People who live in flats and small houses want an infrared sauna at home. They have a corner of a bedroom or a wall beside a passage, and no electrician. They need a free-standing infrared sauna cabin for one seated person, for indoor use on a level floor. It arrives in parts that two people can carry through a house and put up with common hand tools, and it can be taken down again.

The user sets temperature and time from inside, and sits for about half an hour, several times a week. Warmth must reach the back, sides, calves, feet and front. Some buyers want a shaped seat, others a flat one. The user sweats and drips, may feel faint, and must be able to leave with a light push. Damp air needs a way out. Light and music are expected.

The maker is a joinery with a small sheet-metal shop. Its moulder takes sections up to 200 mm wide, and its sheet goods are 2440 x 1220 mm. It will build 1,000 cabins a year.

| Need | Target or limit |
|---|---|
| Footprint, handles included | 1200 wide x 1400 deep mm at most |
| Room height needed to put it up | 2300 mm at most |
| Entrance's swing in front of the cabin | 400 mm at most |
| Clear width of entrance | 450 mm at least |
| Sitter's elbow room | 800 mm at least |
| Headroom above the seat | 1150 mm at least |
| Sitter | up to 140 kg |
| Mass of cabin | 220 kg at most |
| Supply | 120 V socket, NEMA 5-15, 15 A at most |
| Air temperature | 55 °C in a room at 20 °C |
| Leaning back, side or calf to heater | 20 mm at least |
| Push to leave | 25 N at most, no latch |
| Electrical protection | IP24; IEC 60335-2-53 |

---

## What the limits ask for

- **Sitter.** 140 kg is 1373 N. I design the bench for 1560 N, to allow for sitting down hard.
- **Heat.** About 7 m² of boarded wall, floor and ceiling at 2 W/m²K and 2.5 m² of glass at 5.6 W/m²K lose 28 W/K. Holding 35 K over the room takes about 980 W, plus what leaks through gaps.
- **Power.** 15 A at 120 V is 1800 W in all, and a plug-in load may take 80% of a circuit: 1440 W. A 60 W supply for light, sound and control draws up to 75 W, which leaves the heaters 1365 W. The rating is 1440 W, or 12 A.
- **Shock.** The sitter is wet, and a 15 A breaker doesn't see a leak of a few milliamps. The plug has a built-in 6 mA ground-fault interrupter, and the cord's hole in the roof cover is 70 mm wide, as 45 mm wouldn't pass it.
- **Room height.** The roof has to pass over the standing walls.

## A rectangle with two corners cut off

| Choice | Taken | Alternative, and why it loses |
|---|---|---|
| Front | Glass bay, panes at 45° | Straight front: heaters beside a 450 mm entrance sit 300 mm or more off centre and face past the sitter's shoulders |
| Entrance | Two glass doors, 273 mm each | One door for a 450 mm opening swings out about 450 mm; 400 is allowed |
| Walls | Two 8 mm skins on 22 mm rails | Solid 38 mm wood adds about 0.029 m³ a wall, some 39 kg for three, and takes 193 kg past 220 |
| Wall joint | Hooks that engage on lowering | Screws through the back corners need access behind a cabin that stands against a wall |
| Front heat | Halogen tubes, 240 W a side | A carbon panel of the same 156 x 880 mm gives about 74 W at 540 W/m² |
| Seat | One bench, usable either way up | Two benches: one is always in the way |

The plinth is 1080 x 1240 mm. The inner walls stand 968 mm apart, and the side guards take 37 mm each, which leaves 894 mm for the elbows. The front heaters' centre lines cross about 100 mm before the bench, at the knees.

The ceiling is 1842 mm above the deck, so most users can stand. Above it, a loft 56 mm high takes the power box, which is 53 mm high with its lid.

## Walls that hang on each other

Posts and rails join by tenons in a full-length groove, so one post section serves every rail height. Four pairs of 2 mm steel hooks join the side walls to the back wall. A side wall is lifted 60 mm, pressed home and lowered; the slanted blades draw the joint shut, and the plinth stops it. The roof then drops between the walls on to ledges, and six links tie it down.

The walls' leads stand in notches in the top rails while the roof comes down. They then plug into junction boxes in the loft, so no wire is joined on site.

## Glass held through soft pads

All glass is 8 mm and toughened. A fixed pane stands in a plinth groove and laps the post's groove by 11 mm outside and 7 mm inside. Brackets hold its top to the roof glass through 1.5 mm silicone pads.

Toughened glass wants 2 x 8 = 16 mm from a hole's rim to an edge, and 6 x 8 = 48 mm to a corner. The panes' bracket holes lie 17 mm from the top edge. With the outer brackets 24 mm nearer the posts, the roof glass would have only 30 mm to a corner. They stand 70 mm inside the panes' ends, and the inner ones 57 mm, which leaves 53 mm or more at every corner.

Each door weighs about 10 kg (0.273 x 1.855 m at 20 kg/m²) and hangs on two bought self-centring hinges. A magnet in the sill holds the right door; nothing latches. Clear strips close the 6 mm slit between the doors to 0.2 mm.

## Heat close to the skin, but not on it

Carbon panels on back, sides and calves run at about 540 W/m². At 100 °C in a 60 °C cabin a face sheds roughly 380 W/m² by radiation and 160 by convection, so I expect about 100 °C. Slats keep a leaning body off them. Two 25 W panels lie under the deck.

The front grilles have 10 mm slots, which keep out the 12 mm test finger, and are flocked against a brush of skin. Each wall and calf panel has its own thermostat and fuse, and each front heater a 140 °C cut-out. An 85 °C cut-out in the ceiling is there for a stuck relay, but 1365 W / 28 W/K adds only 49 K, so the air may stop at 69 °C. Its setting must come down, by the ceiling's measured heat.

Sweat falls and lies on the deck, so the front heaters' receptacles face sideways 100 mm above it, in blocks by the side walls. Their leads come up through the blocks' feet.

## A bench that turns over

Ten slats, 50 x 12 mm, lie on five bearers with 202 mm between them. If three slats take all 1560 N, each bends at 520 x 202 / 4 / 1200 = 22 MPa, about a third of what clear spruce bears. The flat face's boards are only 8 mm thick: the same load on the same 150 mm gives 1560 x 202 / 4 / 1600 = 49 MPa, about three quarters. They must be thicker, or the bearers closer.

Turned over, the bench rests on the seat's crest, 176 mm behind its front edge. A load on that edge lifts the back with about 1560 x 176 / 354 = 775 N. A 16 x 16 mm keeper on the back wall, with a screw near each bearer, holds it down. Two pegs stop it from sliding out.

## Pieces, materials and processes

| Family | Material | Process | What it asks of the shape |
|---|---|---|---|
| Wall, deck and bench boards | Spruce | Moulder, cross-cut | Constant section, room to swell |
| Posts, rails, slats, frames, socket blocks | Spruce | Plane or mould, saw, drill in jigs; tenons routed | Constant section |
| Ribs, bearers, handles, keypad case | Spruce | Router | Grain along the length |
| Floor base, ceiling, covers, vent slide, keypad bezel | Plywood | Router | Fits one sheet |
| Wall hooks; roof links; door strike | S355 and DC01, both zinc-plated; DC01, painted | Laser; hooks bent once, strike folded | Flanges long enough for the die |
| Power box and lid | Galvanised DX51D, 1 mm | Laser, fold | Open corners, sealed afterwards |
| Heater cases, end plates, brackets | 304 stainless | Laser, bend | One thickness |
| Grilles | DC01, flocked | Turret punch, fold | Repeated slots |
| Reflectors | Aluminium 1050 | Laser, bend | Free end, to grow when hot |
| Bracket caps, 6,000 a year | Zinc, chromed | Die casting, tap | Draft, cored boss |
| Knobs, stand-offs | 303 stainless | Lathe | Bar size |
| Keypad skin; pads; gaskets | Silicone; silicone; silicone foam | Moulded; die-cut; die-cut | Flat back; even thickness |
| Door edge strips | Polycarbonate | Extruded, cut | Constant section |
| Circuit boards | FR4 | Two-layer, soldered | Mains and 12 V kept apart |

Spruce is light and left bare. It has to be sorted clear, because resin pockets weep in the heat.

**Bought:** glass, hinges, carbon panels, halogen tubes and holders, lamps, loudspeakers, amplifier, 12 V supply, breaker, cut-outs, plugs, glands and screws.

## Putting it up

1. Lay the floor.
2. Stand the back wall; hook on the side walls.
3. Lower the bench support, plug in the leads under the bench, and slide in the bench.
4. Lower the roof, plug in its leads, and fit cover, links and hatch.
5. Fit each pane with its door.
6. Slide in the roof glass and bracket it.
7. Hang the front heaters, then plug them in.

## Against the brief

| Target | Verdict |
|---|---|
| Footprint | Met: 1080 x 1257 mm over the handles; about 1282 with the cord hanging behind |
| Room height | Met: the roof passes the walls with its top at about 2050 mm |
| Swing | Met: 257 mm |
| Entrance | Met: 512 mm between the open doors' handles |
| Elbow room | Met: 894 mm |
| Headroom | Met: 1296 mm, under the lamp frame, either face up |
| 140 kg sitter | To be tested once the flat face is stronger; slats sound by calculation, keeper to be loaded with the bench turned over |
| Mass | Estimated at 193 kg; to be weighed |
| Supply | Met: 12 A |
| 55 °C | To be tested; 1365 W against 980 W plus leakage |
| Body to heater | Missed in part: 27 mm at the side slats, 46 at the back's and 23 at the calves', but an elbow or a slim leg fits between slats |
| Push to leave | To be tested; the magnet's hold and the hinge springs are unmeasured |
| IP24, IEC 60335-2-53 | To be tested |
| Carrying, hand tools | To be tried by two people |
| Temperature and time | Keypad drawn inside; its program must be written |
| Damp air | Three 20 x 110 mm roof slots with a slide; airflow to be worked out |
| Light and music | Eight lamps and two loudspeakers drawn; the lamps' keys need the keypad's program |

**Weak spots I must watch or must put right:**

- 12 A is the most that a plug-in load may take from a 15 A circuit, so the cabin needs a circuit of its own. Buyers without an electrician must be asked whether they can keep one free; their answer isn't in yet.
- The wall plug isn't sealed; the test house must say whether IP24 covers it.
- A hand, an elbow or a slim leg can pass between the slats, up to 116 mm apart, and touch hot cloth. A stiff grille, 20 mm or more off the cloth, must close the gaps. I have to work out how it follows the curved back, how far an elbow bends it, how hot it gets against bare skin and how much heat it holds back, and the cabin has to be tested with it.
- Skin can brush the front grilles, and light strips and wood sit close to the panels; their temperatures must be measured.
- Air leaks round the doors, and only the right one has a magnet. If the cabin misses 55 °C, they need seals.

The model that follows doesn't have the grille, the stronger flat face or the lower cut-out setting yet. I hold back its release for all three, since they prevent a burn, a fall and overheating.

design.py (build123d, millimetres) builds the pieces and their assembly, and ends with product, the parts list, where each made piece names the folder of its shop programs. Part 1 of 3:

FILE: design.py
"""One-person infrared sauna cabin: boarded walls on a plinth, with a glass bay and two doors."""
from math import atan2, cos, degrees, radians, sin, sqrt, tan

from build123d import *


WOOD = "spruce"
SIDES = (1, -1)  # right, left
PILOT = {3: 2.1, 3.5: 2.5, 4: 2.8}  # by the screw's size
ON_BASE = (Align.CENTER, Align.CENTER, Align.MIN)
HANGING = (Align.CENTER, Align.CENTER, Align.MAX)

# Floor
WIDTH, DEPTH, HEIGHT, BAY = 1080, 1240, 1956, 252
PLINTH_W, PLINTH_H = 56, 50
GROOVE_IN, GROOVE_W, GROOVE_D = 22, 10, 8  # takes the panes and the walls' outer boards
BASE_T, BASE_IN, BASE_SCREW_IN, BASE_SCREW_AT = 9, 27, 41, (0.2, 0.8)  # plywood base in a rebate
DECK_Z, DECK_T, DECK_PITCH, DECK_GAP, DECK_END = 40, 15, 96, 1, 1160
DECK_TONGUE_L, DECK_TONGUE_T, JOIST_SCREW_X = 6, 5, 300
JOIST_W, JOIST_L, JOIST_Y = 45, 880, (350, 535, 720, 1130)
FRONT_JOIST_L, FRONT_JOIST_Y, BAY_JOIST_L, BAY_JOIST_AT = 520, 82, 230, (175, 58)
FLOOR_HEATER, WOOL_T = (800, 130), 13
SKIRTING_T, SKIRTING_H = 14, 24
SOCKET_Y, SOCKET_Z, SOCKET_D, SOCKET_SCREW = 357, 140, 32, 22
SOCKET_WAY, SOCKET_BLOCK = 18, (40, 60, 130)  # the lead's hole; the block's depth, width and height
TOE_U, TOE_N = 155, 118
INNER_X, INNER_Y = WIDTH / 2 - PLINTH_W, DEPTH - PLINTH_W
FRONT_X, MITRE = WIDTH / 2 - BAY, 22.5
CRAWL_X = (JOIST_L / 2 + INNER_X) / 2  # leads run here under the deck, beside the joists
SOCKET_X = CRAWL_X - SOCKET_BLOCK[0] / 2

# Walls
SKIN, PITCH, TONGUE, BOARDS = 8, 94, 5, 9
RAIL_T, RAIL_H, TOP_RAIL_H, SPAN = 22, 45, 100, 852
TENON_T, TENON_L = 10, 18
POST_T, POST_Y, FRONT_POST_W, BACK_POST_W = 48, 256, 70, 54
RECESS_Z, RECESS_LIP = 940, 8
RAIL_Z = (PLINTH_H, 450, 718, 1138)  # lower edges
LEAD_X, LEAD_D, LEAD_Z, PANEL_LEAD_Z, STRIP_LEAD_Z, JUNCTION_Z = 30, 12, 1925, 1205, 1241, 300
BEND, LEAD_OVER_Z = 3.5, 1935  # a lead's bend radius in diameters, and where it crosses from wall to loft
WAY_W, WAY_R, WALL_WAY, BEAM_WAY = 90, 8, 56, 26  # the leads' notch, and its depth in a wall and in a roof beam
HOOK_T, HOOK_W, HOOK_L, HOOK_BLADE, HOOK_ANGLE, HOOK_GAP = 2, 20, 36, 30, 12, 9
HOOK_Z, HOOK_DROP, HOOK_HOLES = (-620, 660), 44, (-12, -28)  # from the wall's middle
LEDGE, BENCH_LEDGE_H, SIDE_LEDGE_T = 22, 44, 32
WALL_T, WALL_H = 2 * SKIN + RAIL_T, HEIGHT - PLINTH_H
WALL_Y, MID_Z = POST_Y + FRONT_POST_W + SPAN / 2, PLINTH_H + WALL_H / 2
FOOT_Z = PLINTH_H - GROOVE_D + 1
OUTER_L = RECESS_Z - FOOT_Z
RECESS_RAIL_Z = (RECESS_Z - RAIL_H, HEIGHT - OUTER_L + RECESS_LIP)
BOARD_X = [0.5 - SPAN / 2 + i * PITCH for i in range(BOARDS)]

# Carbon panels, side guards and backrest
PANEL_T, PANEL_H, SLAT_T, SLAT_H = 2, 620, 12, 40
AIR_GAP, BATTEN_L, LIMITER_SIZE, LIMITER_X = 8, 580, (60, 30, 6), 50  # behind each panel
GUARD_Y, GUARD_Z, GUARD_L, GUARD_H, GUARD_PITCH, GUARD_RAIL_H = 760, 923, 734, 644, 141, 60
UPRIGHT_W, UPRIGHT_T, UPRIGHT_H = 30, 15, 630
GUARD_SCREWS = [z + RAIL_H / 2 - GUARD_Z for z in RAIL_Z[2:]]  # between the slats, so that guards and backrest unscrew whole
BACKREST_L, RIB_T, RIB_X = 764, 25, 368
BACKREST = ((621, 40), (701, 47), (777, 47), (878, 34), (1016, 34), (1118, 47), (1228, 40))  # each slat's height, and the rib's depth there
UPRIGHT_X, PANEL_OUT, RIB_D = (GUARD_L - UPRIGHT_W) / 2, AIR_GAP + PANEL_T, BACKREST[1][1]

# Bench and its support
BENCH_L, BENCH_Y, BENCH_Z, NOSING_T, NOSING_H = 960, 645, 496, 22, 40
SEAT_PITCH, SEAT_W, SEAT_RISE = 51.5, 50, (30, 39, 48, 52, 50, 45, 42, 41, 43, 49, 53)
BEARER_T, BEARER_PITCH, BEARER_STUB, UNDER_PITCH = 30, 232, 10, 102
SUPPORT_Y, SUPPORT_PITCH, SUPPORT_L, LEG_D = 690, 90, 888, 140
GUIDE_W, GUIDE_T, GUIDE_SLOT = 48, 32, 9
CALF_W, CALF_H, CALF_Z, CALF_BAND, CALF_STEP, CALF_SLAT_PITCH = 640, 336, 264, 27, 25, 160
CALF_BATTEN_Z, CALF_SCREWS = 100, [(a * 307, b * 22) for a in SIDES for b in SIDES]
KEEPER_H, KEEPER_T, KEEPER_SCREWS = 16, 16, (-455, -210, 0, 210, 455)  # a screw near each bearer, clear of the boards' joints
STOP_D, STOP_L, STOP_H, STOP_HOLE, BENCH_PLAY = 10, 50, 7, 14, 1.5
GUIDE_END, BENCH_T = SUPPORT_Y + (SKIN + GUIDE_T) / 2, SEAT_RISE[-1] + SLAT_T
STOP_X, STOP_Y = 2 * BEARER_PITCH, NOSING_T + 3.5 * SEAT_PITCH
KEEPER_Z = BENCH_Z + BENCH_T / 2  # a rail in the back wall takes its screws

# Roof
ROOF_Y, CEILING_Z, CEILING_T, BEAM_T, COVER_T, VEE = 308, 1882, 12, 22, 6, 1.5
LAMP_Y, LAMP_W, LAMP_L, LAMP_RIM, LAMP_H = 745, 284, 246, 35, 25
LAMP_LIP, LAMP_T, LAMP_SCREW_IN = 8, 15, 13
VENT_Y, VENT_L, VENT_RIM, VENT_LIP, SLIDE_W, SLIDE_T = 1040, 180, 25, 10, 126, 6
VENT_SLOTS, VENT_SLOT_W, VENT_SLOT_L = (30, 60, 90), 20, 110
DUCT_L, DUCT_T = 134, 12
DOWNLIGHT_X, DOWNLIGHT_Y, DOWNLIGHT_D, DOWNLIGHT_H = 232, 745, 55, 20
SPEAKER_X, SPEAKER_Y, SPEAKER_D, SPEAKER_H = 264, 1050, 108, 38
SENSOR_AT, SENSOR_D = (-152, 735), 10
CUTOUT_AT, CUTOUT_D, AMPLIFIER_AT, CORD_AT = (-330, 830), 17, (340, 860), (-400, 1120)
CUTOUT_EAR, AMPLIFIER_EAR, JUNCTION_EAR, CORD_HOLE, CORD_D = 18, 48, 60, 70, 9  # the mains plug passes the cord's hole
LINK_X, LINK_PITCH, RESET_D = 250, 31, 45
HATCH_W, HATCH_L, CLEAT_W, CLEAT_T = 680, 420, 48, 12
LEAD_PLUG, PLUG_NOSE, PLUG_X, PLUG_GRIP = (18, 16, 28), (14, 10, 12), (-33, -11, 11, 33), 0.05
JUNCTION_SIZE, JUNCTIONS_AT = (100, 80, 40), ((-260, 650), (260, 650))  # in the loft: mains, then 12 V
ROOF_W, ROOF_FRONT, ROOF_BACK = 2 * INNER_X - 2, ROOF_Y + BEAM_T, INNER_Y - 1
ROOF_MID, ROOF_L = (ROOF_FRONT + ROOF_BACK) / 2, ROOF_BACK - ROOF_FRONT
LOFT_Z = CEILING_Z + CEILING_T
BEAM_H, BEAM_X = HEIGHT - COVER_T - LOFT_Z, (ROOF_W - BEAM_T) / 2
SLIDE_X = LAMP_W / 2 - VENT_RIM + VENT_LIP - SLIDE_W / 2

# Glass. Along a fixed pane u runs from the door to the post, and n into the cabin.
GLASS, GLASS_GAP, GLASS_TOP, DOOR_Z = 8, 3, 1912, 55
POST_U, LIP_U, PANE_U, GROOVE_U = 333, 329, 340, 342  # the post's inner and outer lips, the glass's edge, the groove's bottom
HINGE_Z, HINGE_H, HINGE_L, HINGE_T, HINGE_NOSE, PIVOT = (367, 1612), 88, 52, 26, 2, 8
NOTCH_L, NOTCH_H, EAR_D, WINDOW_L, WINDOW_H = 36, 54, 14, 29, 44  # the hinge's cut-out in the glass
PAD_W, PAD_T, PAD_HOLE, SQUEEZE = 38, 1.5, 10, 0.2
BRACKET_U, BRACKET_W, BRACKET_T, BRACKET_HOLE, GLASS_HOLE = (60, 270), 40, 2, 24, 12  # holes keep 6 x GLASS from every corner
CAP_T, CAP_BACK, CAP_BOSS_D, CAP_BOSS_H, CAP_THREAD = 4, 22, 9, 8, 9
ANGLE_W, ANGLE_H, ANGLE_HOLE = 24, 30, 18
HANDLE_X, HANDLE_Z, HANDLE_R, CHEEK_T, SPACER_T, SPACER_IN = 10, 1026, 90, 15, 20, 10
HANDLE_HOLES, HANDLE_PILOT, CRADLE_W, CRADLE_D = ((20, 68), (50, 50)), 28, 14, 40
STRIKE_X, STRIKE_R, STRIKE_T, MAGNET_D, MAGNET_T, MAGNET_GAP = 41, 27, 1, 20, 10, 1.5
KNOB_D, KNOB_L, KNOB_THREAD, STANDOFF_L = 20, 15, 10, 11
STUD_X, STUD_Z, STUD_L = 113, (462, 740), 24
CORNER_X = FRONT_X - GROOVE_IN * tan(radians(MITRE))
PANE_Z, ROOF_GLASS_Z = PLINTH_H - GROOVE_D, GLASS_TOP + 2
PADDED = GLASS / 2 + PAD_T - SQUEEZE  # from the middle of the glass to the metal
BRACKET_Z, ANGLE_Z = ROOF_GLASS_Z + GLASS / 2 - PADDED, ROOF_GLASS_Z + GLASS / 2 + PADDED
STRIKE_Z, STRIKE_HALF = DOOR_Z - STRIKE_T, GLASS / 2 + 2 * STRIKE_T
MAGNET_Z = STRIKE_Z - MAGNET_GAP - MAGNET_T

# Front heaters: x across, y from the back toward the sitter, z from the middle
SHEET, CASE_T, SHEET_PLAY, CASE_HOLE, CLINCH_HOLE = 1, 2, 0.6, 5, 5.4
HEATER_U, HEATER_Z, HEATER_W, HEATER_D, HEATER_H, HEATER_R = 174, 494, 156, 52, 880, 20
HEATER_MOUNT_Z = (141, 703)
GRILLE_Y, GRILLE_D, GRILLE_H, GRILLE_UP = 56, 26, 892, 4
SLOT_W, SLOT_L, SLOT_PITCH, SLOT_COUNT = 10, 67, (12, 70), (12, 11)
END_IN, TAB_W, END_SCREW_IN, SIDE_SCREW_Y = 22, 18, 10, 41
TUBE_X, TUBE_Y, TUBE_D, TUBE_SEAT, CONTACT_D, CONTACT_IN, CUFF_D = 7, 32, 10, 12, 3, 0.6, 9
HOLDER_W, HOLDER_D, HOLDER_H, HOLDER_SCREW = 52, 20, 26, 20
REFLECTOR_FLAT, REFLECTOR_X, REFLECTOR_Y, REFLECTOR_RISE, REFLECTOR_H = 18, 70, 12, 24, 760
NECK_W, PEG_W, PEG_L, GROWTH = 28, 18, 7, 3  # the reflector's ends, and its room to grow when hot
BUSH_AT, BUSH_D, EARTH_AT, BOND_Z, KEY_HOLE = (44, 20), 11, (-44, 20), -395, 7
END_Z, GRILLE_W = HEATER_H / 2 - END_IN, HEATER_W + 2 * SHEET + SHEET_PLAY

# Power box and keypad
BOX_Y, BOX_W, BOX_L, BOX_H, LID_H = 480, 320, 200, 48, 20
LID_OUT, LID_POST_D = 3, 7.1  # the lid stands so far off the walls, on four posts, and its gasket straddles their edges
LID_GASKET_T, LID_GASKET_W, KEYPAD_GASKET_T, GASKET_HOLE, FOAM_LEFT = 6, 10, 3, 4.5, 2 / 3  # closed-cell foam, squeezed by a third
GLAND_Y, BREAKER_Y, OUTLET_X, OUTLET_D, PORT_Z = 40, -40, (-20, 110), 20, 18
SUPPLY_AT, SUPPLY_EAR, BAR_AT, BAR_EAR, BOX_EARTH = (-10, -62), 78, (-60, 20), 40, (-120, 75)
BOX_SCREWS, LID_SCREW_Y, LID_SCREW_Z = ((-140, -80), (-140, 0), (140, -80), (140, 85)), 75, 39
PCB_T, RELAY_AT, RELAY_W, RELAY_L, RELAY_HOLE_IN, PILLAR = 1.6, (72, 22), 130, 84, 5, 8
MAINS_PADS = {"panels": (-56, 9.52), "live": (-56, 0), "halogen": (-56, -9.52)}
SUPPLY_PADS, LIGHT_PADS = ((18, -34), (23.08, -34)), ((38, -34), (43.08, -34), (48.16, -34))
KEYPAD_PAD, SENSOR_PADS = (30, 35), ((12, 35), (14.5, 35))
MAINS_TOP, TERMINAL_TOP = PCB_T + 19, PCB_T + 14
KEYPAD_Z, KEYPAD_W, KEYPAD_H, KEYPAD_T, KEYPAD_SCREW = 1450, 180, 88, 26, 79
KEYS_W, KEYS_H, KEYS_SCREW, KEYS_DEEP, KEY_D = 134, 62, 61, 16.3, 10  # x runs up the wall
DISPLAY_X, DISPLAY_WINDOW, BUZZER_AT = (39, 13), (22, 28), (-27, -19)  # temperature, then minutes
KEYS_AT = [(x, y) for x in DISPLAY_X for y in (22, -22)] + [(-44, y) for y in (21, 7, -7, -21)]  # less and more beside each display; on, front heaters, light, colour
OVERLAY_W, OVERLAY_R, OVERLAY_T, BEZEL_T, BEZEL_SCREW_PITCH = 140, 6, 1, 3, (60, 76)
BUTTON_D, BUTTON_H, SOUND_D, MESH_D = 7, 7.5, 3, 10
BEZEL_Z = KEYPAD_T + OVERLAY_T - SQUEEZE
KEYPAD_X = BOARD_X[1] + PITCH / 2


def plan(inset):
    """The cabin's outline, anticlockwise from the front, so far inside the plinth's face."""
    corner = inset * tan(radians(MITRE))
    right = [(FRONT_X - corner, inset), (WIDTH / 2 - inset, BAY + corner), (WIDTH / 2 - inset, DEPTH - inset)]
    return right + [(-x, y) for x, y in reversed(right)]


def pane(side, u=0, n=0, z=0):
    return Pos(side * CORNER_X, GROOVE_IN) * Rot(0, 0, side * 45) * Pos(side * u, n, z)


def corners(x, y):
    return [(a * x, b * y) for a in SIDES for b in SIDES]


def facing(origin, z_dir):
    return Plane(origin, z_dir=z_dir).location


def screw_holes(places, d=4):
    """Countersunk clearance holes for wood screws."""
    with Locations(*places):
        CounterSinkHole(d / 2 + 0.25, d + 0.1, counter_sink_angle=90)


def holes(places, d, depth=None):
    with Locations(*places):
        Hole(d / 2, depth)


def moulding(outline, length, start=0, end=0):
    """A moulded section (y, z) that runs along x; its ends may be mitred."""
    with BuildPart() as p:
        with BuildSketch(Plane.YZ):
            Polygon(*outline, align=None)
        extrude(amount=length / 2, both=True)
        for side, mitre in ((-1, start), (1, end)):
            if mitre:
                split(bisect_by=Plane((side * length / 2, 0, 0), z_dir=(-side, -tan(radians(mitre)), 0)))
    return p.part


def batten(length, width, thick, screws=(), round_edge=0):
    """Planed stock along x, lying on z = 0, with screw holes along its middle."""
    with BuildPart() as p:
        Box(length, width, thick, align=ON_BASE)
        if round_edge:
            fillet(p.edges().filter_by(Axis.X), round_edge)
        if screws:
            screw_holes([(x, 0, thick) for x in screws])
    return p.part


def bent(plane, points, thick, radius, width):
    """A strip of sheet whose middle follows the points, with one inside radius."""
    with BuildPart() as p:
        with BuildSketch(plane):
            with BuildLine():
                FilletPolyline(*points, radius=radius + thick / 2)
            trace(line_width=thick)
        extrude(amount=width / 2, both=True)
    return p.part


def channel(plane, across, high, width):
    x, z = (across - SHEET) / 2, SHEET / 2
    return bent(plane, [(-x, high), (-x, z), (x, z), (x, high)], SHEET, SHEET, width)


def tray(width, length, high):
    """Sheet with four flanges folded up, and open corners."""
    with BuildPart() as p:
        add(channel(Plane.XZ, width, high, length - 6 * SHEET))
        add(channel(Plane.YZ, length, high, width - 6 * SHEET))
    return p.part


def dee(width, back):
    """A D-shaped outline about its hole, with the straight end at y = back."""
    with BuildSketch() as s:
        Circle(width / 2)
        Rectangle(width, back, align=(Align.CENTER, Align.MIN))
    return s.sketch


# Floor
def plinth_rail(length, start, end, grooved=True):
    a, b, rebate = GROOVE_IN - GROOVE_W / 2, GROOVE_IN + GROOVE_W / 2, BASE_IN - 1
    groove = [(b, PLINTH_H), (b, PANE_Z), (a, PANE_Z), (a, PLINTH_H)] if grooved else []
    left, right = (s * (length / 2 - BASE_SCREW_IN * tan(radians(mitre))) for s, mitre in ((-1, start), (1, end)))
    with BuildPart() as p:
        add(moulding([(0, 0), (rebate, 0), (rebate, BASE_T), (PLINTH_W, BASE_T), (PLINTH_W, PLINTH_H), *groove, (0, PLINTH_H)], length, start, end))
        holes([(left + t * (right - left), BASE_SCREW_IN, BASE_T) for t in BASE_SCREW_AT], PILOT[4], 23)
    return p.part


def make_sill():
    with BuildPart() as p:
        add(plinth_rail(2 * FRONT_X, MITRE, MITRE, grooved=False))
        holes([(STRIKE_X, GROOVE_IN, PLINTH_H)], MAGNET_D + 0.2, PLINTH_H - MAGNET_Z)
    return p.part


def make_bay_rail():
    return plinth_rail(BAY * sqrt(2), MITRE, MITRE)


def make_right_rail():
    return plinth_rail(DEPTH - BAY, MITRE, 45)


def make_left_rail():
    return plinth_rail(DEPTH - BAY, 45, MITRE)


def make_back_rail():
    return plinth_rail(WIDTH, 45, 45)


BASE_SCREWS = [Pos(Vector(a) * t + Vector(b) * (1 - t)) * Rot(180, 0, 0)
               for a, b in zip(plan(BASE_SCREW_IN), plan(BASE_SCREW_IN)[1:] + plan(BASE_SCREW_IN)) for t in BASE_SCREW_AT]
JOIST_SCREWS = [Pos(s * JOIST_SCREW_X, y) * Rot(180, 0, 0) for y in JOIST_Y for s in SIDES]


def make_floor_base():
    """Unscrews from the plinth and the joists, with the floor heaters on it"""
    with BuildPart() as p:
        with BuildSketch():
            Polygon(*plan(BASE_IN), align=None)
        extrude(amount=BASE_T)
        screw_holes(BASE_SCREWS)
        screw_holes(JOIST_SCREWS, 3)
    return p.part


def make_joist(length=JOIST_L):
    return batten(length, JOIST_W, DECK_Z - DECK_T - BASE_T)


def make_front_joist():
    return make_joist(FRONT_JOIST_L)


def make_bay_joist():
    """Carries the slanted ends of the outer deck boards"""
    return make_joist(BAY_JOIST_L)


def make_deck_board(n=0):
    """The n-th board from the middle; turned over, it fits the left side. Its tongue is bedded in sealant, so that no sweat gets through."""
    half = (DECK_PITCH - DECK_GAP) / 2
    with BuildPart() as p:
        with BuildSketch(Plane.XZ):
            Rectangle(2 * half, DECK_T)
            with Locations((half, 0)):
                Rectangle(2 * DECK_TONGUE_L, DECK_TONGUE_T if n < 4 else DECK_T)
            with Locations((-half, 0)):
                Rectangle(2 * DECK_TONGUE_L, DECK_TONGUE_T + 0.2, mode=Mode.SUBTRACT)
        extrude(amount=-DECK_END)
        with BuildSketch(), Locations((-(n + 0.5) * DECK_PITCH, 0)):
            Polygon(*plan(PLINTH_W + 1), align=None)
        extrude(amount=DECK_T, both=True, mode=Mode.INTERSECT)
    return p.part


def make_middle_deck_board():
    """It has a tongue on both edges."""
    with BuildPart() as p:
        add(make_deck_board())
        split(bisect_by=Plane.YZ)
        mirror(about=Plane.YZ)
    return p.part


def make_corner_deck_board():
    return make_deck_board(2)


def make_bay_deck_board():
    return make_deck_board(3)


def make_edge_deck_board():
    """A front heater's lead comes up through its hole, under the socket block"""
    with BuildPart() as p:
        add(make_deck_board(4))
        holes([(CRAWL_X - 4.5 * DECK_PITCH, SOCKET_Y)], SOCKET_WAY)
    return p.part


def make_socket_block():
    """Holds a front heater's receptacle above the wet deck, facing sideways; it is bedded in sealant"""
    deep, width, high = SOCKET_BLOCK
    up = SOCKET_Z - DECK_Z
    with BuildPart() as p:
        Box(deep, width, high, align=ON_BASE)
        holes([facing((-deep / 2, 0, up), (-1, 0, 0))], SOCKET_D + 1, 25)
        holes([facing((-deep / 2, s * SOCKET_SCREW, up), (-1, 0, 0)) for s in SIDES], PILOT[3], 14)
        holes([facing((0, 0, 0), (0, 0, -1))], SOCKET_WAY, up)
    return p.part


SKIRTING_Y = (SOCKET_Y + SOCKET_BLOCK[1] / 2, GUIDE_END - GUIDE_T - 1)


def make_skirting():
    return batten(SKIRTING_Y[1] - SKIRTING_Y[0], SKIRTING_T, SKIRTING_H)


def make_toe_block():
    return batten(60, 20, 14)

# Walls: x along the wall, y from the inner face outward
def post_groove(x):
    """The groove for the rails' tenons, in a post's sketch."""
    with Locations((x, 0)):
        Rectangle(TENON_T + 0.2, 2 * TENON_L + 4, mode=Mode.SUBTRACT)


def make_right_front_post():
    """Its nose follows the pane, so that the groove has a full lip outside."""
    corner = Pos(-INNER_X, -POST_Y - FRONT_POST_W) * pane(1, POST_U)
    nose = (corner.inverse() * Pos(POST_T, -FRONT_POST_W)).position
    with BuildPart() as p:
        with BuildSketch():
            Rectangle(POST_T, FRONT_POST_W, align=(Align.MIN, Align.MAX))
            post_groove(SKIN + TENON_T / 2)
            with Locations(corner):
                Rectangle(POST_T, 2 * POST_T, align=(Align.MAX, Align.MIN), mode=Mode.SUBTRACT)
                Polygon((LIP_U - POST_U, nose.Y), (nose.X, nose.Y), (nose.X, 0), (LIP_U - POST_U, 0), align=None)
                Rectangle(2 * (GROOVE_U - POST_U), GROOVE_W, mode=Mode.SUBTRACT)
        extrude(amount=WALL_H / 2, both=True)
        holes([corner * facing((0, PADDED + BRACKET_HOLE, ANGLE_Z + ANGLE_HOLE - MID_Z), (-1, 0, 0))], PILOT[3.5], 25)
    return p.part


def make_left_front_post():
    return mirror(make_right_front_post(), Plane.YZ)

def make_right_back_post():
    with BuildPart() as p:
        with BuildSketch():
            Rectangle(POST_T, BACK_POST_W, align=Align.MIN)
            post_groove(SKIN + TENON_T / 2)
        extrude(amount=WALL_H / 2, both=True)
        y = INNER_Y + WALL_T / 2 - WALL_Y - SPAN / 2
        holes([facing((0, y, z + HOOK_DROP - hole), (-1, 0, 0)) for z in HOOK_Z for hole in HOOK_HOLES], PILOT[3], 20)
    return p.part


def make_left_back_post():
    return mirror(make_right_back_post(), Plane.YZ)


def make_stile():
    """The back wall's edge; the wall hooks lie in its outer groove"""
    with BuildPart() as p:
        with BuildSketch():
            Rectangle(WALL_T, INNER_X - SPAN / 2, align=(Align.MIN, Align.MAX))
            post_groove(SKIN + TENON_T / 2)
            with Locations((WALL_T / 2, SPAN / 2 - INNER_X)):
                Rectangle(HOOK_W + 2, 2 * HOOK_GAP, mode=Mode.SUBTRACT)
        extrude(amount=WALL_H / 2, both=True)
        holes([facing((WALL_T / 2, SPAN / 2 - INNER_X + HOOK_GAP, z + hole), (0, -1, 0)) for z in HOOK_Z for hole in HOOK_HOLES], PILOT[3], 20)
    return p.part


def make_wall_rail(high=RAIL_H):
    with BuildPart() as p:
        with BuildSketch():
            Rectangle(SPAN, RAIL_T, align=(Align.CENTER, Align.MIN))
            Rectangle(SPAN + 2 * TENON_L, TENON_T, align=(Align.CENTER, Align.MIN))
        extrude(amount=high)
        holes([(s * LEAD_X, RAIL_T / 2, high) for s in SIDES], LEAD_D)
    return p.part


def lead_way(deep):
    """The notch that the leads lie in, about the middle of the edge that it is cut from."""
    with BuildSketch() as s:
        RectangleRounded(WAY_W, 2 * deep, WAY_R)
    return s.sketch


def make_top_rail():
    """The wall's leads stand up out of its notch while the roof is lowered, and then sweep over into the loft"""
    with BuildPart() as p:
        add(make_wall_rail(TOP_RAIL_H))
        extrude(Plane.XZ * Pos(0, TOP_RAIL_H) * lead_way(WALL_WAY), -RAIL_T, mode=Mode.SUBTRACT)
        holes([(s * LINK_X, RAIL_T / 2, TOP_RAIL_H) for s in SIDES], PILOT[3.5], 25)
    return p.part


def board(length, pitch=PITCH):
    """V-jointed tongue-and-groove board along z, its face on y = 0, with room to swell."""
    edge, vee, a, b, play = pitch - 0.6, 2, 3, 5.4, 0.2
    with BuildPart() as p:
        with BuildSketch():
            Polygon((0, vee), (vee, 0), (edge - vee, 0), (edge, vee), (edge, a), (pitch + TONGUE, a), (pitch + TONGUE, b), (edge, b), (edge, SKIN),
                    (0, SKIN), (0, b + play), (TONGUE + 1, b + play), (TONGUE + 1, a - play), (0, a - play), align=None)
        extrude(amount=length)
    return p.part


def make_inner_board():
    return board(WALL_H)


def wall_board(n, drilled, length=WALL_H):
    """The n-th inner board of a wall, with holes of (x on the wall, height, diameter)"""
    with BuildPart() as p:
        add(board(length))
        for x, z, d in drilled:
            holes([facing((x - BOARD_X[n], 0, z - PLINTH_H), (0, -1, 0))], d)
    return p.part


def make_lead_board():
    """The middle board of each wall passes the leads, and ends at the top rail's notch; its pilot holes place the fittings."""
    leads = [(LEAD_X, PANEL_LEAD_Z, LEAD_D), (-LEAD_X, JUNCTION_Z, 16), (LEAD_X, STRIP_LEAD_Z, 8)]
    guards = [(i * (GUARD_Y - WALL_Y), GUARD_Z + z, PILOT[4]) for i in (-1, 0, 1) for z in GUARD_SCREWS]
    ledges = [(0, z, PILOT[4]) for z in (CORNICE_Z, LEDGE_Z, KEEPER_Z)]
    return wall_board(4, leads + guards + ledges + [(-LEAD_X, JUNCTION_Z + s * JUNCTION_EAR, PILOT[3.5]) for s in SIDES], WALL_H - WALL_WAY)


def make_keypad_backing():
    return wall_board(1, [(KEYPAD_X, KEYPAD_Z, 22)] + [(KEYPAD_X, KEYPAD_Z + s * KEYPAD_SCREW, PILOT[4]) for s in SIDES])


def make_outer_board():
    return board(OUTER_L)


def make_back_board():
    return board(HEIGHT - FOOT_Z)


def make_recess_board():
    return batten(SPAN + 2 * TENON_L, RECESS_RAIL_Z[1] - RECESS_Z - 2, TENON_T)


def make_wall_hook():
    """Two of these, one upside down, draw a side wall up to the back wall as it is lowered"""
    x, slant = HOOK_T / 2, radians(HOOK_ANGLE)
    with BuildPart() as p:
        add(bent(Plane.XZ, [(x, -HOOK_L), (x, 0), (x + HOOK_BLADE * sin(slant), HOOK_BLADE * cos(slant))], HOOK_T, HOOK_T, HOOK_W))
        screw_holes([facing((HOOK_T, 0, z), (1, 0, 0)) for z in HOOK_HOLES], 3)
    return p.part


CORNICE_Z, LEDGE_Z, SIDE_LEDGE_Y = CEILING_Z - LEDGE / 2, BENCH_Z - BENCH_LEDGE_H / 2, (GUIDE_END + INNER_Y - LEDGE) / 2
LONG_SCREWS, SHORT_SCREWS = (-370, 0, 370), (WALL_Y - SIDE_LEDGE_Y, SIDE_LEDGE_Y - WALL_Y)
GUIDE_SCREWS = [z + RAIL_H / 2 for z in RAIL_Z[:2]]


def make_side_cornice():
    return batten(SPAN, LEDGE, LEDGE, LONG_SCREWS)


def make_back_cornice():
    return batten(ROOF_W - 2 * LEDGE, LEDGE, LEDGE, LONG_SCREWS)


def make_side_ledge():
    """Turned upside down, it fits the left wall; the bench's stop stands in its hole"""
    with BuildPart() as p:
        add(batten(2 * (SIDE_LEDGE_Y - GUIDE_END - 1), BENCH_LEDGE_H, SIDE_LEDGE_T, SHORT_SCREWS))
        holes([facing((SIDE_LEDGE_Y - BENCH_Y - STOP_Y, 0, INNER_X - STOP_X), (0, 1, 0))], STOP_D + 0.1)
    return p.part


def make_back_ledge():
    return batten(ROOF_W, BENCH_LEDGE_H, LEDGE, LONG_SCREWS)


def make_guide():
    """The bench support drops into its slot; x runs up from the deck. Its foot is cut on the slant, to clear the plinth."""
    with BuildPart() as p:
        with BuildSketch(Plane.XZ):
            Polygon((PLINTH_H - DECK_Z + 3, 0), (BENCH_Z - DECK_Z, 0), (BENCH_Z - DECK_Z, GUIDE_W), (1, GUIDE_W), align=None)
        extrude(amount=GUIDE_T / 2, both=True)
        with Locations((0, 0, GUIDE_W)):
            Box(2 * BENCH_Z, GROOVE_W, GUIDE_SLOT, align=HANGING, mode=Mode.SUBTRACT)
        screw_holes([(z - DECK_Z, 0, GUIDE_W - GUIDE_SLOT) for z in GUIDE_SCREWS])
    return p.part


def make_panel_batten():
    """Holds a carbon panel's foil back off the boards"""
    with BuildPart() as p:
        add(batten(BATTEN_L, RIB_T, AIR_GAP))
        holes([(z, 0) for z in GUARD_SCREWS], 4.5)
    return p.part


def make_guard_upright():
    return batten(UPRIGHT_H, UPRIGHT_W, UPRIGHT_T, GUARD_SCREWS)


def make_guard_slat():
    return batten(GUARD_L, SLAT_H, SLAT_T, round_edge=2)


def make_guard_rail():
    return batten(GUARD_L, GUARD_RAIL_H, SLAT_T, round_edge=2)


def make_backrest_slat():
    return batten(BACKREST_L, SLAT_H, SLAT_T, round_edge=2)


def make_backrest_rib():
    """x runs up, y out from the wall; each slat has a flat."""
    low, high, flat = GUARD_Z - UPRIGHT_H / 2, GUARD_Z + UPRIGHT_H / 2, SLAT_H / 2 + 3
    wave = [(z + s * flat, depth) for z, depth in BACKREST for s in (-1, 1)][1:-1]
    wave[10] = (GUARD_Z + GUARD_SCREWS[1] + 14, RIB_D)  # this flat runs on to seat a screw
    wave[7:7] = [((BACKREST[3][0] + BACKREST[4][0]) / 2, 27)]  # hollow for the shoulder blades
    del wave[2:4]  # two slats and the other screw share one flat
    with BuildPart() as p:
        with BuildSketch() as s:
            Polygon((low, 0), (high, 0), (high, BACKREST[-1][1]), *reversed(wave), (low, BACKREST[0][1]), align=None)
            fillet(s.vertices().filter_by_position(Axis.X, low + 1, high - 1), 30)
        extrude(amount=RIB_T / 2, both=True)
        screw_holes([facing((GUARD_Z + z, RIB_D, 0), (0, 1, 0)) for z in GUARD_SCREWS])
    return p.part


# Bench and support
def make_support_board():
    return board(SUPPORT_L, SUPPORT_PITCH)


def make_support_lead_board():
    with BuildPart() as p:
        add(make_support_board())
        holes([facing((SUPPORT_PITCH / 2, 0, SUPPORT_L / 2 - CALF_SLAT_PITCH / 2), (0, -1, 0))], LEAD_D)
        holes([facing((CALF_Z + z - DECK_Z - 2 * SUPPORT_PITCH, 0, SUPPORT_L / 2 - x), (0, -1, 0)) for x, z in CALF_SCREWS], 4)  # the calf frame unscrews from behind
    return p.part


def make_leg():
    """It reaches back under the crest of the seat, which bears on it when the bench is turned over"""
    return batten(BENCH_Z - DECK_Z, BEARER_T, LEG_D)


def calf_frame(length):
    rim, lap, thick = CALF_BAND + 14, CALF_BAND - 2, CALF_STEP + 8
    return moulding([(0, 0), (lap, 0), (lap, PANEL_OUT), (rim, PANEL_OUT), (rim, CALF_STEP), (CALF_BAND, CALF_STEP), (CALF_BAND, thick), (0, thick)], length, 45, 45)


def make_calf_rail():
    return calf_frame(CALF_W)


def make_calf_stile():
    with BuildPart() as p:
        add(calf_frame(CALF_H))
        holes([(z, CALF_W / 2 - x) for x, z in CALF_SCREWS[:2]], PILOT[3.5], 20)
    return p.part


def make_calf_slat():
    return batten(CALF_H - 2 * CALF_BAND - 1, 44, 8)


SEAT = [(NOSING_T + i * SEAT_PITCH, rise) for i, rise in enumerate(SEAT_RISE)]


def make_bearer():
    """x runs from the bench's front edge to the back wall, y up from its flat face. The keeper's notch is at half height, for either face up."""
    stub = NOSING_T - BEARER_STUB
    with BuildPart() as p:
        with BuildSketch():
            Polygon((stub, SKIN), (SEAT[-1][0], SKIN), *reversed(SEAT), (stub, SEAT_RISE[0]), align=None)
            with Locations((SEAT[-1][0], BENCH_T / 2)):
                SlotCenterToCenter(2 * KEEPER_T, KEEPER_H + 2 * BENCH_PLAY, mode=Mode.SUBTRACT)
        extrude(amount=BEARER_T / 2, both=True)
    return p.part


def make_seat_slat():
    return batten(BENCH_L, SEAT_W, SLAT_T, round_edge=1)


def make_stop_slat():
    """Drops over the two stops when the flat face is up"""
    with BuildPart() as p:
        add(make_seat_slat())
        holes([(s * STOP_X, 0) for s in SIDES], STOP_HOLE)
    return p.part


def make_nosing():
    stub, top = NOSING_T - BEARER_STUB, SEAT_RISE[0] + 0.2
    return moulding([(0, 0), (NOSING_T, 0), (NOSING_T, SKIN), (stub, SKIN), (stub, top), (NOSING_T - 3, top), (NOSING_T - 3, NOSING_H), (2, NOSING_H - 1), (0, NOSING_H - 3)], BENCH_L)


def make_bench_board():
    """The bench's flat face; the bench is used either way up."""
    return board(BENCH_L, UNDER_PITCH)


def make_stop_board():
    """Drops over the two stops, so that a push on the backrest can't slide the bench out"""
    with BuildPart() as p:
        add(make_bench_board())
        holes([facing((STOP_Y - NOSING_T - UNDER_PITCH, 0, BENCH_L / 2 + s * STOP_X), (0, -1, 0)) for s in SIDES], STOP_HOLE)
    return p.part


def make_bench_keeper():
    """Lies in the bearers' notches, so that a sitter on the nosing can't tip the bench"""
    return batten(ROOF_W, KEEPER_H, KEEPER_T, KEEPER_SCREWS)


# Roof
LAMP_SCREWS = [(x, LAMP_Y + y) for x, y in corners(LAMP_W / 4, LAMP_L / 2 - LAMP_SCREW_IN) + corners(LAMP_W / 2 - LAMP_SCREW_IN, LAMP_L / 4)]
HATCH_END = ROOF_FRONT + HATCH_L
COVER_SCREWS = [(s * LINK_X, y) for y in (ROOF_FRONT + BEAM_T / 2, HATCH_END - CLEAT_W / 4) for s in SIDES]
LINKS = [(x, WALL_Y + y) for x, y in corners(BEAM_X, LINK_X)] + [(s * LINK_X, ROOF_BACK - BEAM_T / 2) for s in SIDES]
UNITS = [(CUTOUT_AT, CUTOUT_EAR), (AMPLIFIER_AT, AMPLIFIER_EAR)] + [(at, JUNCTION_EAR) for at in JUNCTIONS_AT]
UNIT_SCREWS = [(x + s * ear, y) for (x, y), ear in UNITS for s in SIDES]
SEAMS = [i * PITCH for i in range(-4, 5)]


def vent_slots():
    with Locations(*[(x, VENT_Y) for x in VENT_SLOTS]):
        SlotOverall(VENT_SLOT_L, VENT_SLOT_W, rotation=90, mode=Mode.SUBTRACT)


def make_ceiling():
    with BuildPart() as p:
        with BuildSketch():
            with Locations((0, ROOF_MID)):
                Rectangle(ROOF_W, ROOF_L)
            vent_slots()
        extrude(amount=CEILING_T)
        with BuildSketch(Plane.XZ):
            with Locations(*[(x, 0) for x in SEAMS]):
                RegularPolygon(VEE, 4)
        extrude(amount=-DEPTH, mode=Mode.SUBTRACT)
        holes([(s * DOWNLIGHT_X, DOWNLIGHT_Y) for s in SIDES], DOWNLIGHT_D)
        holes([(s * SPEAKER_X, SPEAKER_Y) for s in SIDES], SPEAKER_D)
        holes([SENSOR_AT, (PITCH / 2, LAMP_Y)], SENSOR_D)
        holes([CUTOUT_AT], CUTOUT_D)
        holes([(x, y, CEILING_T) for x, y in UNIT_SCREWS + [(x, BOX_Y + y) for x, y in BOX_SCREWS]], PILOT[3.5], 9)
        screw_holes([(x, y, CEILING_T) for x, y in LAMP_SCREWS])
    return p.part


def beam(length, screws=()):
    """A wall's leads lie in its notch, under the cover"""
    with BuildPart() as p:
        add(batten(length, BEAM_H, BEAM_T, screws))
        extrude(Pos(0, BEAM_H / 2) * lead_way(BEAM_WAY), BEAM_T, mode=Mode.SUBTRACT)
    return p.part


def make_cross_beam():
    """One piece for back and front, where the fascia closes its notch"""
    return beam(ROOF_W, (-BEAM_X, BEAM_X))


def make_side_beam():
    with BuildPart() as p:
        add(beam(ROOF_L - 2 * BEAM_T))
        holes([facing((s * (ROOF_L / 2 - BEAM_T), 0, BEAM_T / 2), (s, 0, 0)) for s in SIDES], PILOT[4], 38)
    return p.part


def make_fascia():
    low, high, top = ROOF_GLASS_Z - CEILING_Z, ROOF_GLASS_Z - CEILING_Z + GROOVE_W, HEIGHT - CEILING_Z
    return moulding([(0, 0), (BEAM_T, 0), (BEAM_T, top), (0, top), (0, high), (GROOVE_D, high), (GROOVE_D, low), (0, low)], ROOF_W)


def make_roof_cover():
    with BuildPart() as p:
        with BuildSketch():
            with Locations((0, ROOF_MID)):
                Rectangle(ROOF_W, ROOF_L)
            with Locations((0, ROOF_FRONT)):
                RectangleRounded(HATCH_W + 2, 2 * HATCH_L + 2, 9, mode=Mode.SUBTRACT)
            vent_slots()
        extrude(amount=COVER_T)
        holes([CORD_AT], CORD_HOLE)
        holes([CUTOUT_AT], RESET_D)  # a finger reaches the cut-out's button
        holes(LINKS, 4.5)
    return p.part


def make_roof_hatch():
    """Over the power box and the leads' plugs"""
    with BuildPart() as p:
        with BuildSketch(), Locations((0, ROOF_FRONT + HATCH_L / 2)):
            RectangleRounded(HATCH_W, HATCH_L, 8)
        extrude(amount=COVER_T)
        holes([(-BOX_W / 2 - 35, BOX_Y + BREAKER_Y)], RESET_D)  # a finger reaches the breaker's button
        screw_holes([(x, y, COVER_T) for x, y in COVER_SCREWS], 3)
    return p.part


def make_hatch_cleat():
    """Glued under the cover, it carries the hatch's back edge"""
    return batten(HATCH_W, CLEAT_W, CLEAT_T)


def make_duct_wall():
    """Four of these lead the vent's hot, damp air through the loft, past the wiring"""
    return batten(DUCT_L, BEAM_H, DUCT_T)


def make_roof_link():
    """Ties a side wall to the roof"""
    with BuildPart() as p:
        with BuildSketch():
            SlotCenterToCenter(LINK_PITCH, 16)
        extrude(amount=HOOK_T)
        holes([(s * LINK_PITCH / 2, 0) for s in SIDES], 4)
    return p.part


def rebated(length, rim, thick, lip, rebate):
    return moulding([(0, 0), (rim - lip, 0), (rim - lip, rebate), (rim, rebate), (rim, thick), (0, thick)], length, 45, 45)


def make_lamp_rail(length=LAMP_W):
    with BuildPart() as p:
        add(rebated(length, LAMP_RIM, LAMP_H, LAMP_LIP, LAMP_T))
        holes([(s * length / 4, LAMP_SCREW_IN) for s in SIDES], PILOT[4], 20)
    return p.part


def make_lamp_stile():
    return make_lamp_rail(LAMP_L)


def make_vent_rail(length=LAMP_W):
    return rebated(length, VENT_RIM, 12, VENT_LIP, SLIDE_T + 1)


def make_vent_stile():
    return make_vent_rail(VENT_L)


def make_vent_slide():
    with BuildPart() as p:
        Box(SLIDE_W, VENT_L - 2 * (VENT_RIM - VENT_LIP) - 2, SLIDE_T, align=ON_BASE)
        holes([(0, 0, SLIDE_T)], 30, 3)  # finger hollow
    return p.part


# Glass, bought cut, drilled and toughened; x runs from the hinged corner, y up
def notch(play):
    """The cut-out that a hinge leaf fills, with two round ears."""
    with BuildSketch() as s:
        Rectangle(NOTCH_L + play, NOTCH_H + 2 * play, align=(Align.MIN, Align.CENTER))
        with Locations(*[(NOTCH_L, s * NOTCH_H / 2) for s in SIDES]):
            Circle(EAR_D / 2 + play)
    return s.sketch

def glass(end, bottom, top, drilled):
    with BuildPart() as p:
        with BuildSketch():
            Polygon((GLASS_GAP, bottom), (end, bottom), (end, top), (GLASS_GAP, top), align=None)
            with Locations(*[(0, z) for z in HINGE_Z]):
                add(notch(1), mode=Mode.SUBTRACT)
        extrude(amount=GLASS / 2, both=True)
        holes(drilled, GLASS_HOLE)
    return p.part


def make_pane():
    return glass(PANE_U, PANE_Z, GLASS_TOP, [(u, BRACKET_Z - BRACKET_HOLE) for u in BRACKET_U] + [(HEATER_U, z) for z in HEATER_MOUNT_Z])


def make_left_door(studs=()):
    handle = [(CORNER_X - HANDLE_X - x, HANDLE_Z - z) for x, z in HANDLE_HOLES]
    return glass(CORNER_X - GLASS_GAP, DOOR_Z, GLASS_TOP - 2, handle + [(CORNER_X - STUD_X, z) for z in studs])

def make_right_door():
    return make_left_door(STUD_Z)


def make_roof_glass():
    edge, x = LIP_U - 1, INNER_X - 2
    tip = pane(1, edge, -GLASS / 2).position
    right = [(CORNER_X + GLASS / 2 * tan(radians(MITRE)), GROOVE_IN - GLASS / 2), (tip.X, tip.Y), (x, tip.X + tip.Y - x), (x, ROOF_Y + GROOVE_D - 2)]
    with BuildPart() as p:
        with BuildSketch():
            Polygon(*right, *[(-x, y) for x, y in reversed(right)], align=None)
        extrude(amount=GLASS)
        holes([pane(s, u, PADDED + BRACKET_HOLE) for s in SIDES for u in BRACKET_U], GLASS_HOLE)
    return p.part


# The bought hinge, about the corner of the glass: the door lies along -x, the pane at 45 degrees.
PANE_LEAF, DOOR_LEAF = Rot(90, 45, 0), Rot(90, 180, 0)
EARS = [(NOTCH_L, s * NOTCH_H / 2) for s in SIDES]


def leaf(inward, cover):
    """A leaf's outer plate with the web that fills the glass's notch, or its inner clamp plate."""
    with BuildPart() as p:
        with BuildSketch(Plane.XY.offset((inward if cover else -inward) * (HINGE_T / 2 + PADDED) / 2)):
            with Locations((HINGE_NOSE, 0)):
                RectangleRounded(HINGE_L - HINGE_NOSE, HINGE_H, 3, align=(Align.MIN, Align.CENTER))
        extrude(amount=(HINGE_T / 2 - PADDED) / 2, both=True)
        chamfer(p.faces().sort_by(Axis.Z)[-1 if cover == (inward > 0) else 0].edges(), 1.5)
        if cover:
            with Locations(*[facing((x, y, inward * HINGE_T / 2), (0, 0, inward)) for x, y in EARS]):
                CounterSinkHole(3.3, 6.8, counter_sink_angle=90)
        else:
            with BuildSketch(Plane.XY.offset(-inward * PADDED)):
                add(notch(0))
                Rectangle(2 * HINGE_NOSE, HINGE_H, mode=Mode.SUBTRACT)
            extrude(amount=inward * (PADDED + GLASS / 2))
            holes([facing((x, y, inward * GLASS / 2), (0, 0, inward)) for x, y in EARS], 6, 11)
    return p.part


def make_fixed_leaf(cover=False):
    with BuildPart() as p:
        add(PANE_LEAF * leaf(-1, cover))
        with BuildSketch() as s:  # the nose's two flats stop the door, shut and open
            with Locations((-HINGE_NOSE, -HINGE_NOSE)):
                Rectangle(2 * HINGE_L, 2 * HINGE_L, align=Align.MIN)
            fillet(s.vertices().sort_by_distance((0, 0))[0], PIVOT + HINGE_NOSE + 1)
        extrude(amount=HINGE_H, both=True, mode=Mode.INTERSECT)
        Box(2 * WINDOW_L, 2 * HINGE_T, WINDOW_H, rotation=(0, 0, 45), mode=Mode.SUBTRACT)
        if not cover:
            with Locations((PIVOT, PIVOT)):
                Cylinder(3.05, NOTCH_H - 1, mode=Mode.SUBTRACT)
    return p.part


def make_fixed_clamp():
    return make_fixed_leaf(cover=True)


def make_door_leaf():
    with BuildPart() as p:
        add(DOOR_LEAF * leaf(1, False))
        with BuildSketch():
            Polygon((-HINGE_NOSE, -HINGE_T / 2 + 2), (PIVOT + 6, PIVOT - 6), (PIVOT, PIVOT), (-HINGE_NOSE, GLASS / 2), align=None)
            with Locations((PIVOT, PIVOT)):
                Circle(PIVOT + 1)
        extrude(amount=WINDOW_H / 2 - 0.05, both=True)
        with Locations((PIVOT, PIVOT)):
            Cylinder(3, NOTCH_H - 2)
    return p.part


def make_hinge_gasket():
    with BuildPart() as p:
        with BuildSketch():
            with Locations((PIVOT, 0)):
                RectangleRounded(HINGE_L - PIVOT - 1, HINGE_H - 2, 2, align=(Align.MIN, Align.CENTER))
            add(notch(0.5), mode=Mode.SUBTRACT)
        extrude(amount=PAD_T / 2, both=True)
    return p.part


def make_glass_bracket():
    """Lies in the corner under the roof glass: one leg down the pane, one along y."""
    mid = BRACKET_T / 2
    with BuildPart() as p:
        add(bent(Plane.YZ, [(mid, -BRACKET_HOLE), (mid, -mid), (BRACKET_HOLE, -mid)], BRACKET_T, BRACKET_T, BRACKET_W))
        for eye in (facing((0, mid, -BRACKET_HOLE), (0, 1, 0)), Pos(0, BRACKET_HOLE, -mid)):
            with Locations(eye):
                Cylinder(BRACKET_W / 2, BRACKET_T)
                Cylinder(2.25, BRACKET_T, mode=Mode.SUBTRACT)
    return p.part


ANGLE_L = POST_U - BRACKET_U[1]


def make_wall_angle():
    """Ties the roof glass to the post, which stands at y = ANGLE_L."""
    mid = BRACKET_T / 2
    with BuildPart() as p:
        add(bent(Plane.YZ, [(0, mid), (ANGLE_L - mid, mid), (ANGLE_L - mid, ANGLE_H)], BRACKET_T, BRACKET_T, ANGLE_W))
        Cylinder(ANGLE_W / 2, BRACKET_T, align=ON_BASE)
        holes([Pos(), facing((0, ANGLE_L, ANGLE_HOLE), (0, 1, 0))], 4.5)
    return p.part


def make_cap(tapped=True):
    """Covers a bracket's screw from outside; the hole is cored, then tapped."""
    with BuildPart() as p:
        with BuildSketch() as s:
            add(dee(BRACKET_W, CAP_BACK))
            fillet(s.vertices().group_by(Axis.Y)[-1], 2)
        extrude(amount=CAP_T, taper=3)
        fillet(p.faces().sort_by(Axis.Z)[-1].edges(), 1)
        Cone(CAP_BOSS_D / 2 - 0.4, CAP_BOSS_D / 2, CAP_BOSS_H, align=HANGING)
        fillet(p.edges().filter_by(GeomType.CIRCLE).filter_by(lambda e: e.radius == CAP_BOSS_D / 2), 0.5)
        with Locations((0, 0, -CAP_BOSS_H)):
            if tapped:
                Cylinder(2, CAP_THREAD, align=ON_BASE, mode=Mode.SUBTRACT)  # M4
            else:
                Cone(1.5, 1.3, CAP_BOSS_H, align=ON_BASE, mode=Mode.SUBTRACT)
    return p.part


def make_pad():
    with BuildPart() as p:
        with BuildSketch():
            add(dee(PAD_W, BRACKET_W / 2))
        extrude(amount=PAD_T / 2, both=True)
        holes([Pos()], PAD_HOLE)
    return p.part


def handle_block():
    """A quarter-round cheek on a smaller spacer: x runs across the door, y down."""
    with BuildPart() as p:
        with BuildSketch():
            Circle(HANDLE_R - SPACER_IN)
            with Locations((SPACER_IN, SPACER_IN)):
                Rectangle(HANDLE_R, HANDLE_R, align=Align.MIN, mode=Mode.INTERSECT)
        extrude(amount=SPACER_T)
        with BuildSketch(Plane.XY.offset(SPACER_T)):
            Circle(HANDLE_R)
            Rectangle(HANDLE_R, HANDLE_R, align=Align.MIN, mode=Mode.INTERSECT)
        extrude(amount=CHEEK_T)
        fillet(p.faces().sort_by(Axis.Z)[-1].edges(), 2)
    return p.part


def make_left_outer_handle():
    with BuildPart() as p:
        add(handle_block())
        holes(HANDLE_HOLES, PILOT[4], HANDLE_PILOT)
    return p.part


def make_right_outer_handle():
    return mirror(make_left_outer_handle(), Plane.YZ)


def make_right_inner_handle():
    with BuildPart() as p:
        add(handle_block())
        Box(HANDLE_R, CRADLE_D, CRADLE_W, align=Align.MIN, mode=Mode.SUBTRACT)  # a tablet stands in this groove, against the glass
        screw_holes([(x, y, SPACER_T + CHEEK_T) for x, y in HANDLE_HOLES])
    return p.part


def make_left_inner_handle():
    return mirror(make_right_inner_handle(), Plane.YZ)


def make_edge_strip():
    """Pushed on to a door's free edge; its lips close in a little on the glass, and its thin fin closes the slit between the doors."""
    wall, half, leg, grip, fin = 1.2, GLASS / 2, 10, 0.4, 0.4
    side = [(0.1 - GLASS_GAP, fin), (-wall, fin), (-wall, half + wall), (leg, half + wall - grip), (leg, half - grip), (0, half)]
    return moulding([(y, -z) for y, z in side] + side[::-1], GLASS_TOP - 2 - DOOR_Z)


def make_glazing_channel():
    """Lines a post's groove"""
    wall = (GROOVE_W - GLASS) / 2
    side = [(GROOVE_U, GROOVE_W / 2), (POST_U, GROOVE_W / 2), (POST_U, GLASS / 2), (GROOVE_U - wall, GLASS / 2)]
    return moulding(side + [(u, -n) for u, n in reversed(side)], GLASS_TOP - PLINTH_H)


def make_strike():
    """Half-round steel shoe, bedded in silicone on the right door's foot, over the magnet."""
    with BuildPart() as p:
        add(channel(Plane.YZ, 2 * STRIKE_HALF, 2 * STRIKE_R, 2 * STRIKE_R))
        with BuildSketch(Plane.XZ.shift_origin((0, 0, 3 * STRIKE_T))):
            Circle(STRIKE_R)
            Rectangle(2 * STRIKE_R, STRIKE_R, align=(Align.CENTER, Align.MAX))
        extrude(amount=GLASS, both=True, mode=Mode.INTERSECT)
    return p.part


def make_knob():
    with BuildPart() as p:
        Cylinder(KNOB_D / 2, KNOB_L, align=ON_BASE)
        chamfer(p.edges().filter_by(GeomType.CIRCLE), 0.5)
        Cylinder(3, KNOB_THREAD, align=ON_BASE, mode=Mode.SUBTRACT)  # M6
    return p.part


def make_standoff():
    with BuildPart() as p:
        Cylinder(KNOB_D / 2, STANDOFF_L, align=ON_BASE)
        chamfer(p.edges().filter_by(GeomType.CIRCLE), 0.5)
        Hole(3)  # M6
    return p.part


# Front heaters
MOUNTS = [z - HEATER_Z for z in HEATER_MOUNT_Z]
END_SCREW_Z, GRILLE_EARTH = HEATER_H / 2 - END_SCREW_IN, (-EARTH_AT[0], BOND_Z - GRILLE_UP)


def make_heater_case():
    x, y = (HEATER_W - CASE_T) / 2, CASE_T / 2
    with BuildPart() as p:
        add(bent(Plane.XY, [(-x, HEATER_D), (-x, y), (x, y), (x, HEATER_D)], CASE_T, HEATER_R - CASE_T, HEATER_H))
        holes([facing((0, 0, z), (0, 1, 0)) for z in MOUNTS], 6.6)
        holes([facing((0, 0, s * END_SCREW_Z), (0, 1, 0)) for s in SIDES], CASE_HOLE)
        holes([facing((0, SIDE_SCREW_Y, s * END_SCREW_Z), (1, 0, 0)) for s in SIDES], CASE_HOLE)
        holes([facing((HEATER_W / 2, SIDE_SCREW_Y, BOND_Z), (1, 0, 0))], 4, 2 * CASE_T)  # earth stud
    return p.part


def make_heater_grille():
    """Its face lies on z = 0, and y runs up. It is four fifths open before the tubes, and flocked outside, so that skin can brush it."""
    with BuildPart() as p:
        add(tray(GRILLE_W, GRILLE_H, GRILLE_D))
        with BuildSketch():
            with GridLocations(*SLOT_PITCH, *SLOT_COUNT):
                SlotOverall(SLOT_L, SLOT_W, rotation=90)
        extrude(amount=SHEET, mode=Mode.SUBTRACT)
        holes([facing((0, s * END_SCREW_Z - GRILLE_UP, GRILLE_Y - SIDE_SCREW_Y), (1, 0, 0)) for s in SIDES], CASE_HOLE)
        holes([GRILLE_EARTH], 4)
    return p.part


END_W = HEATER_W - 2 * CASE_T  # the open case springs on to the end plates' tabs
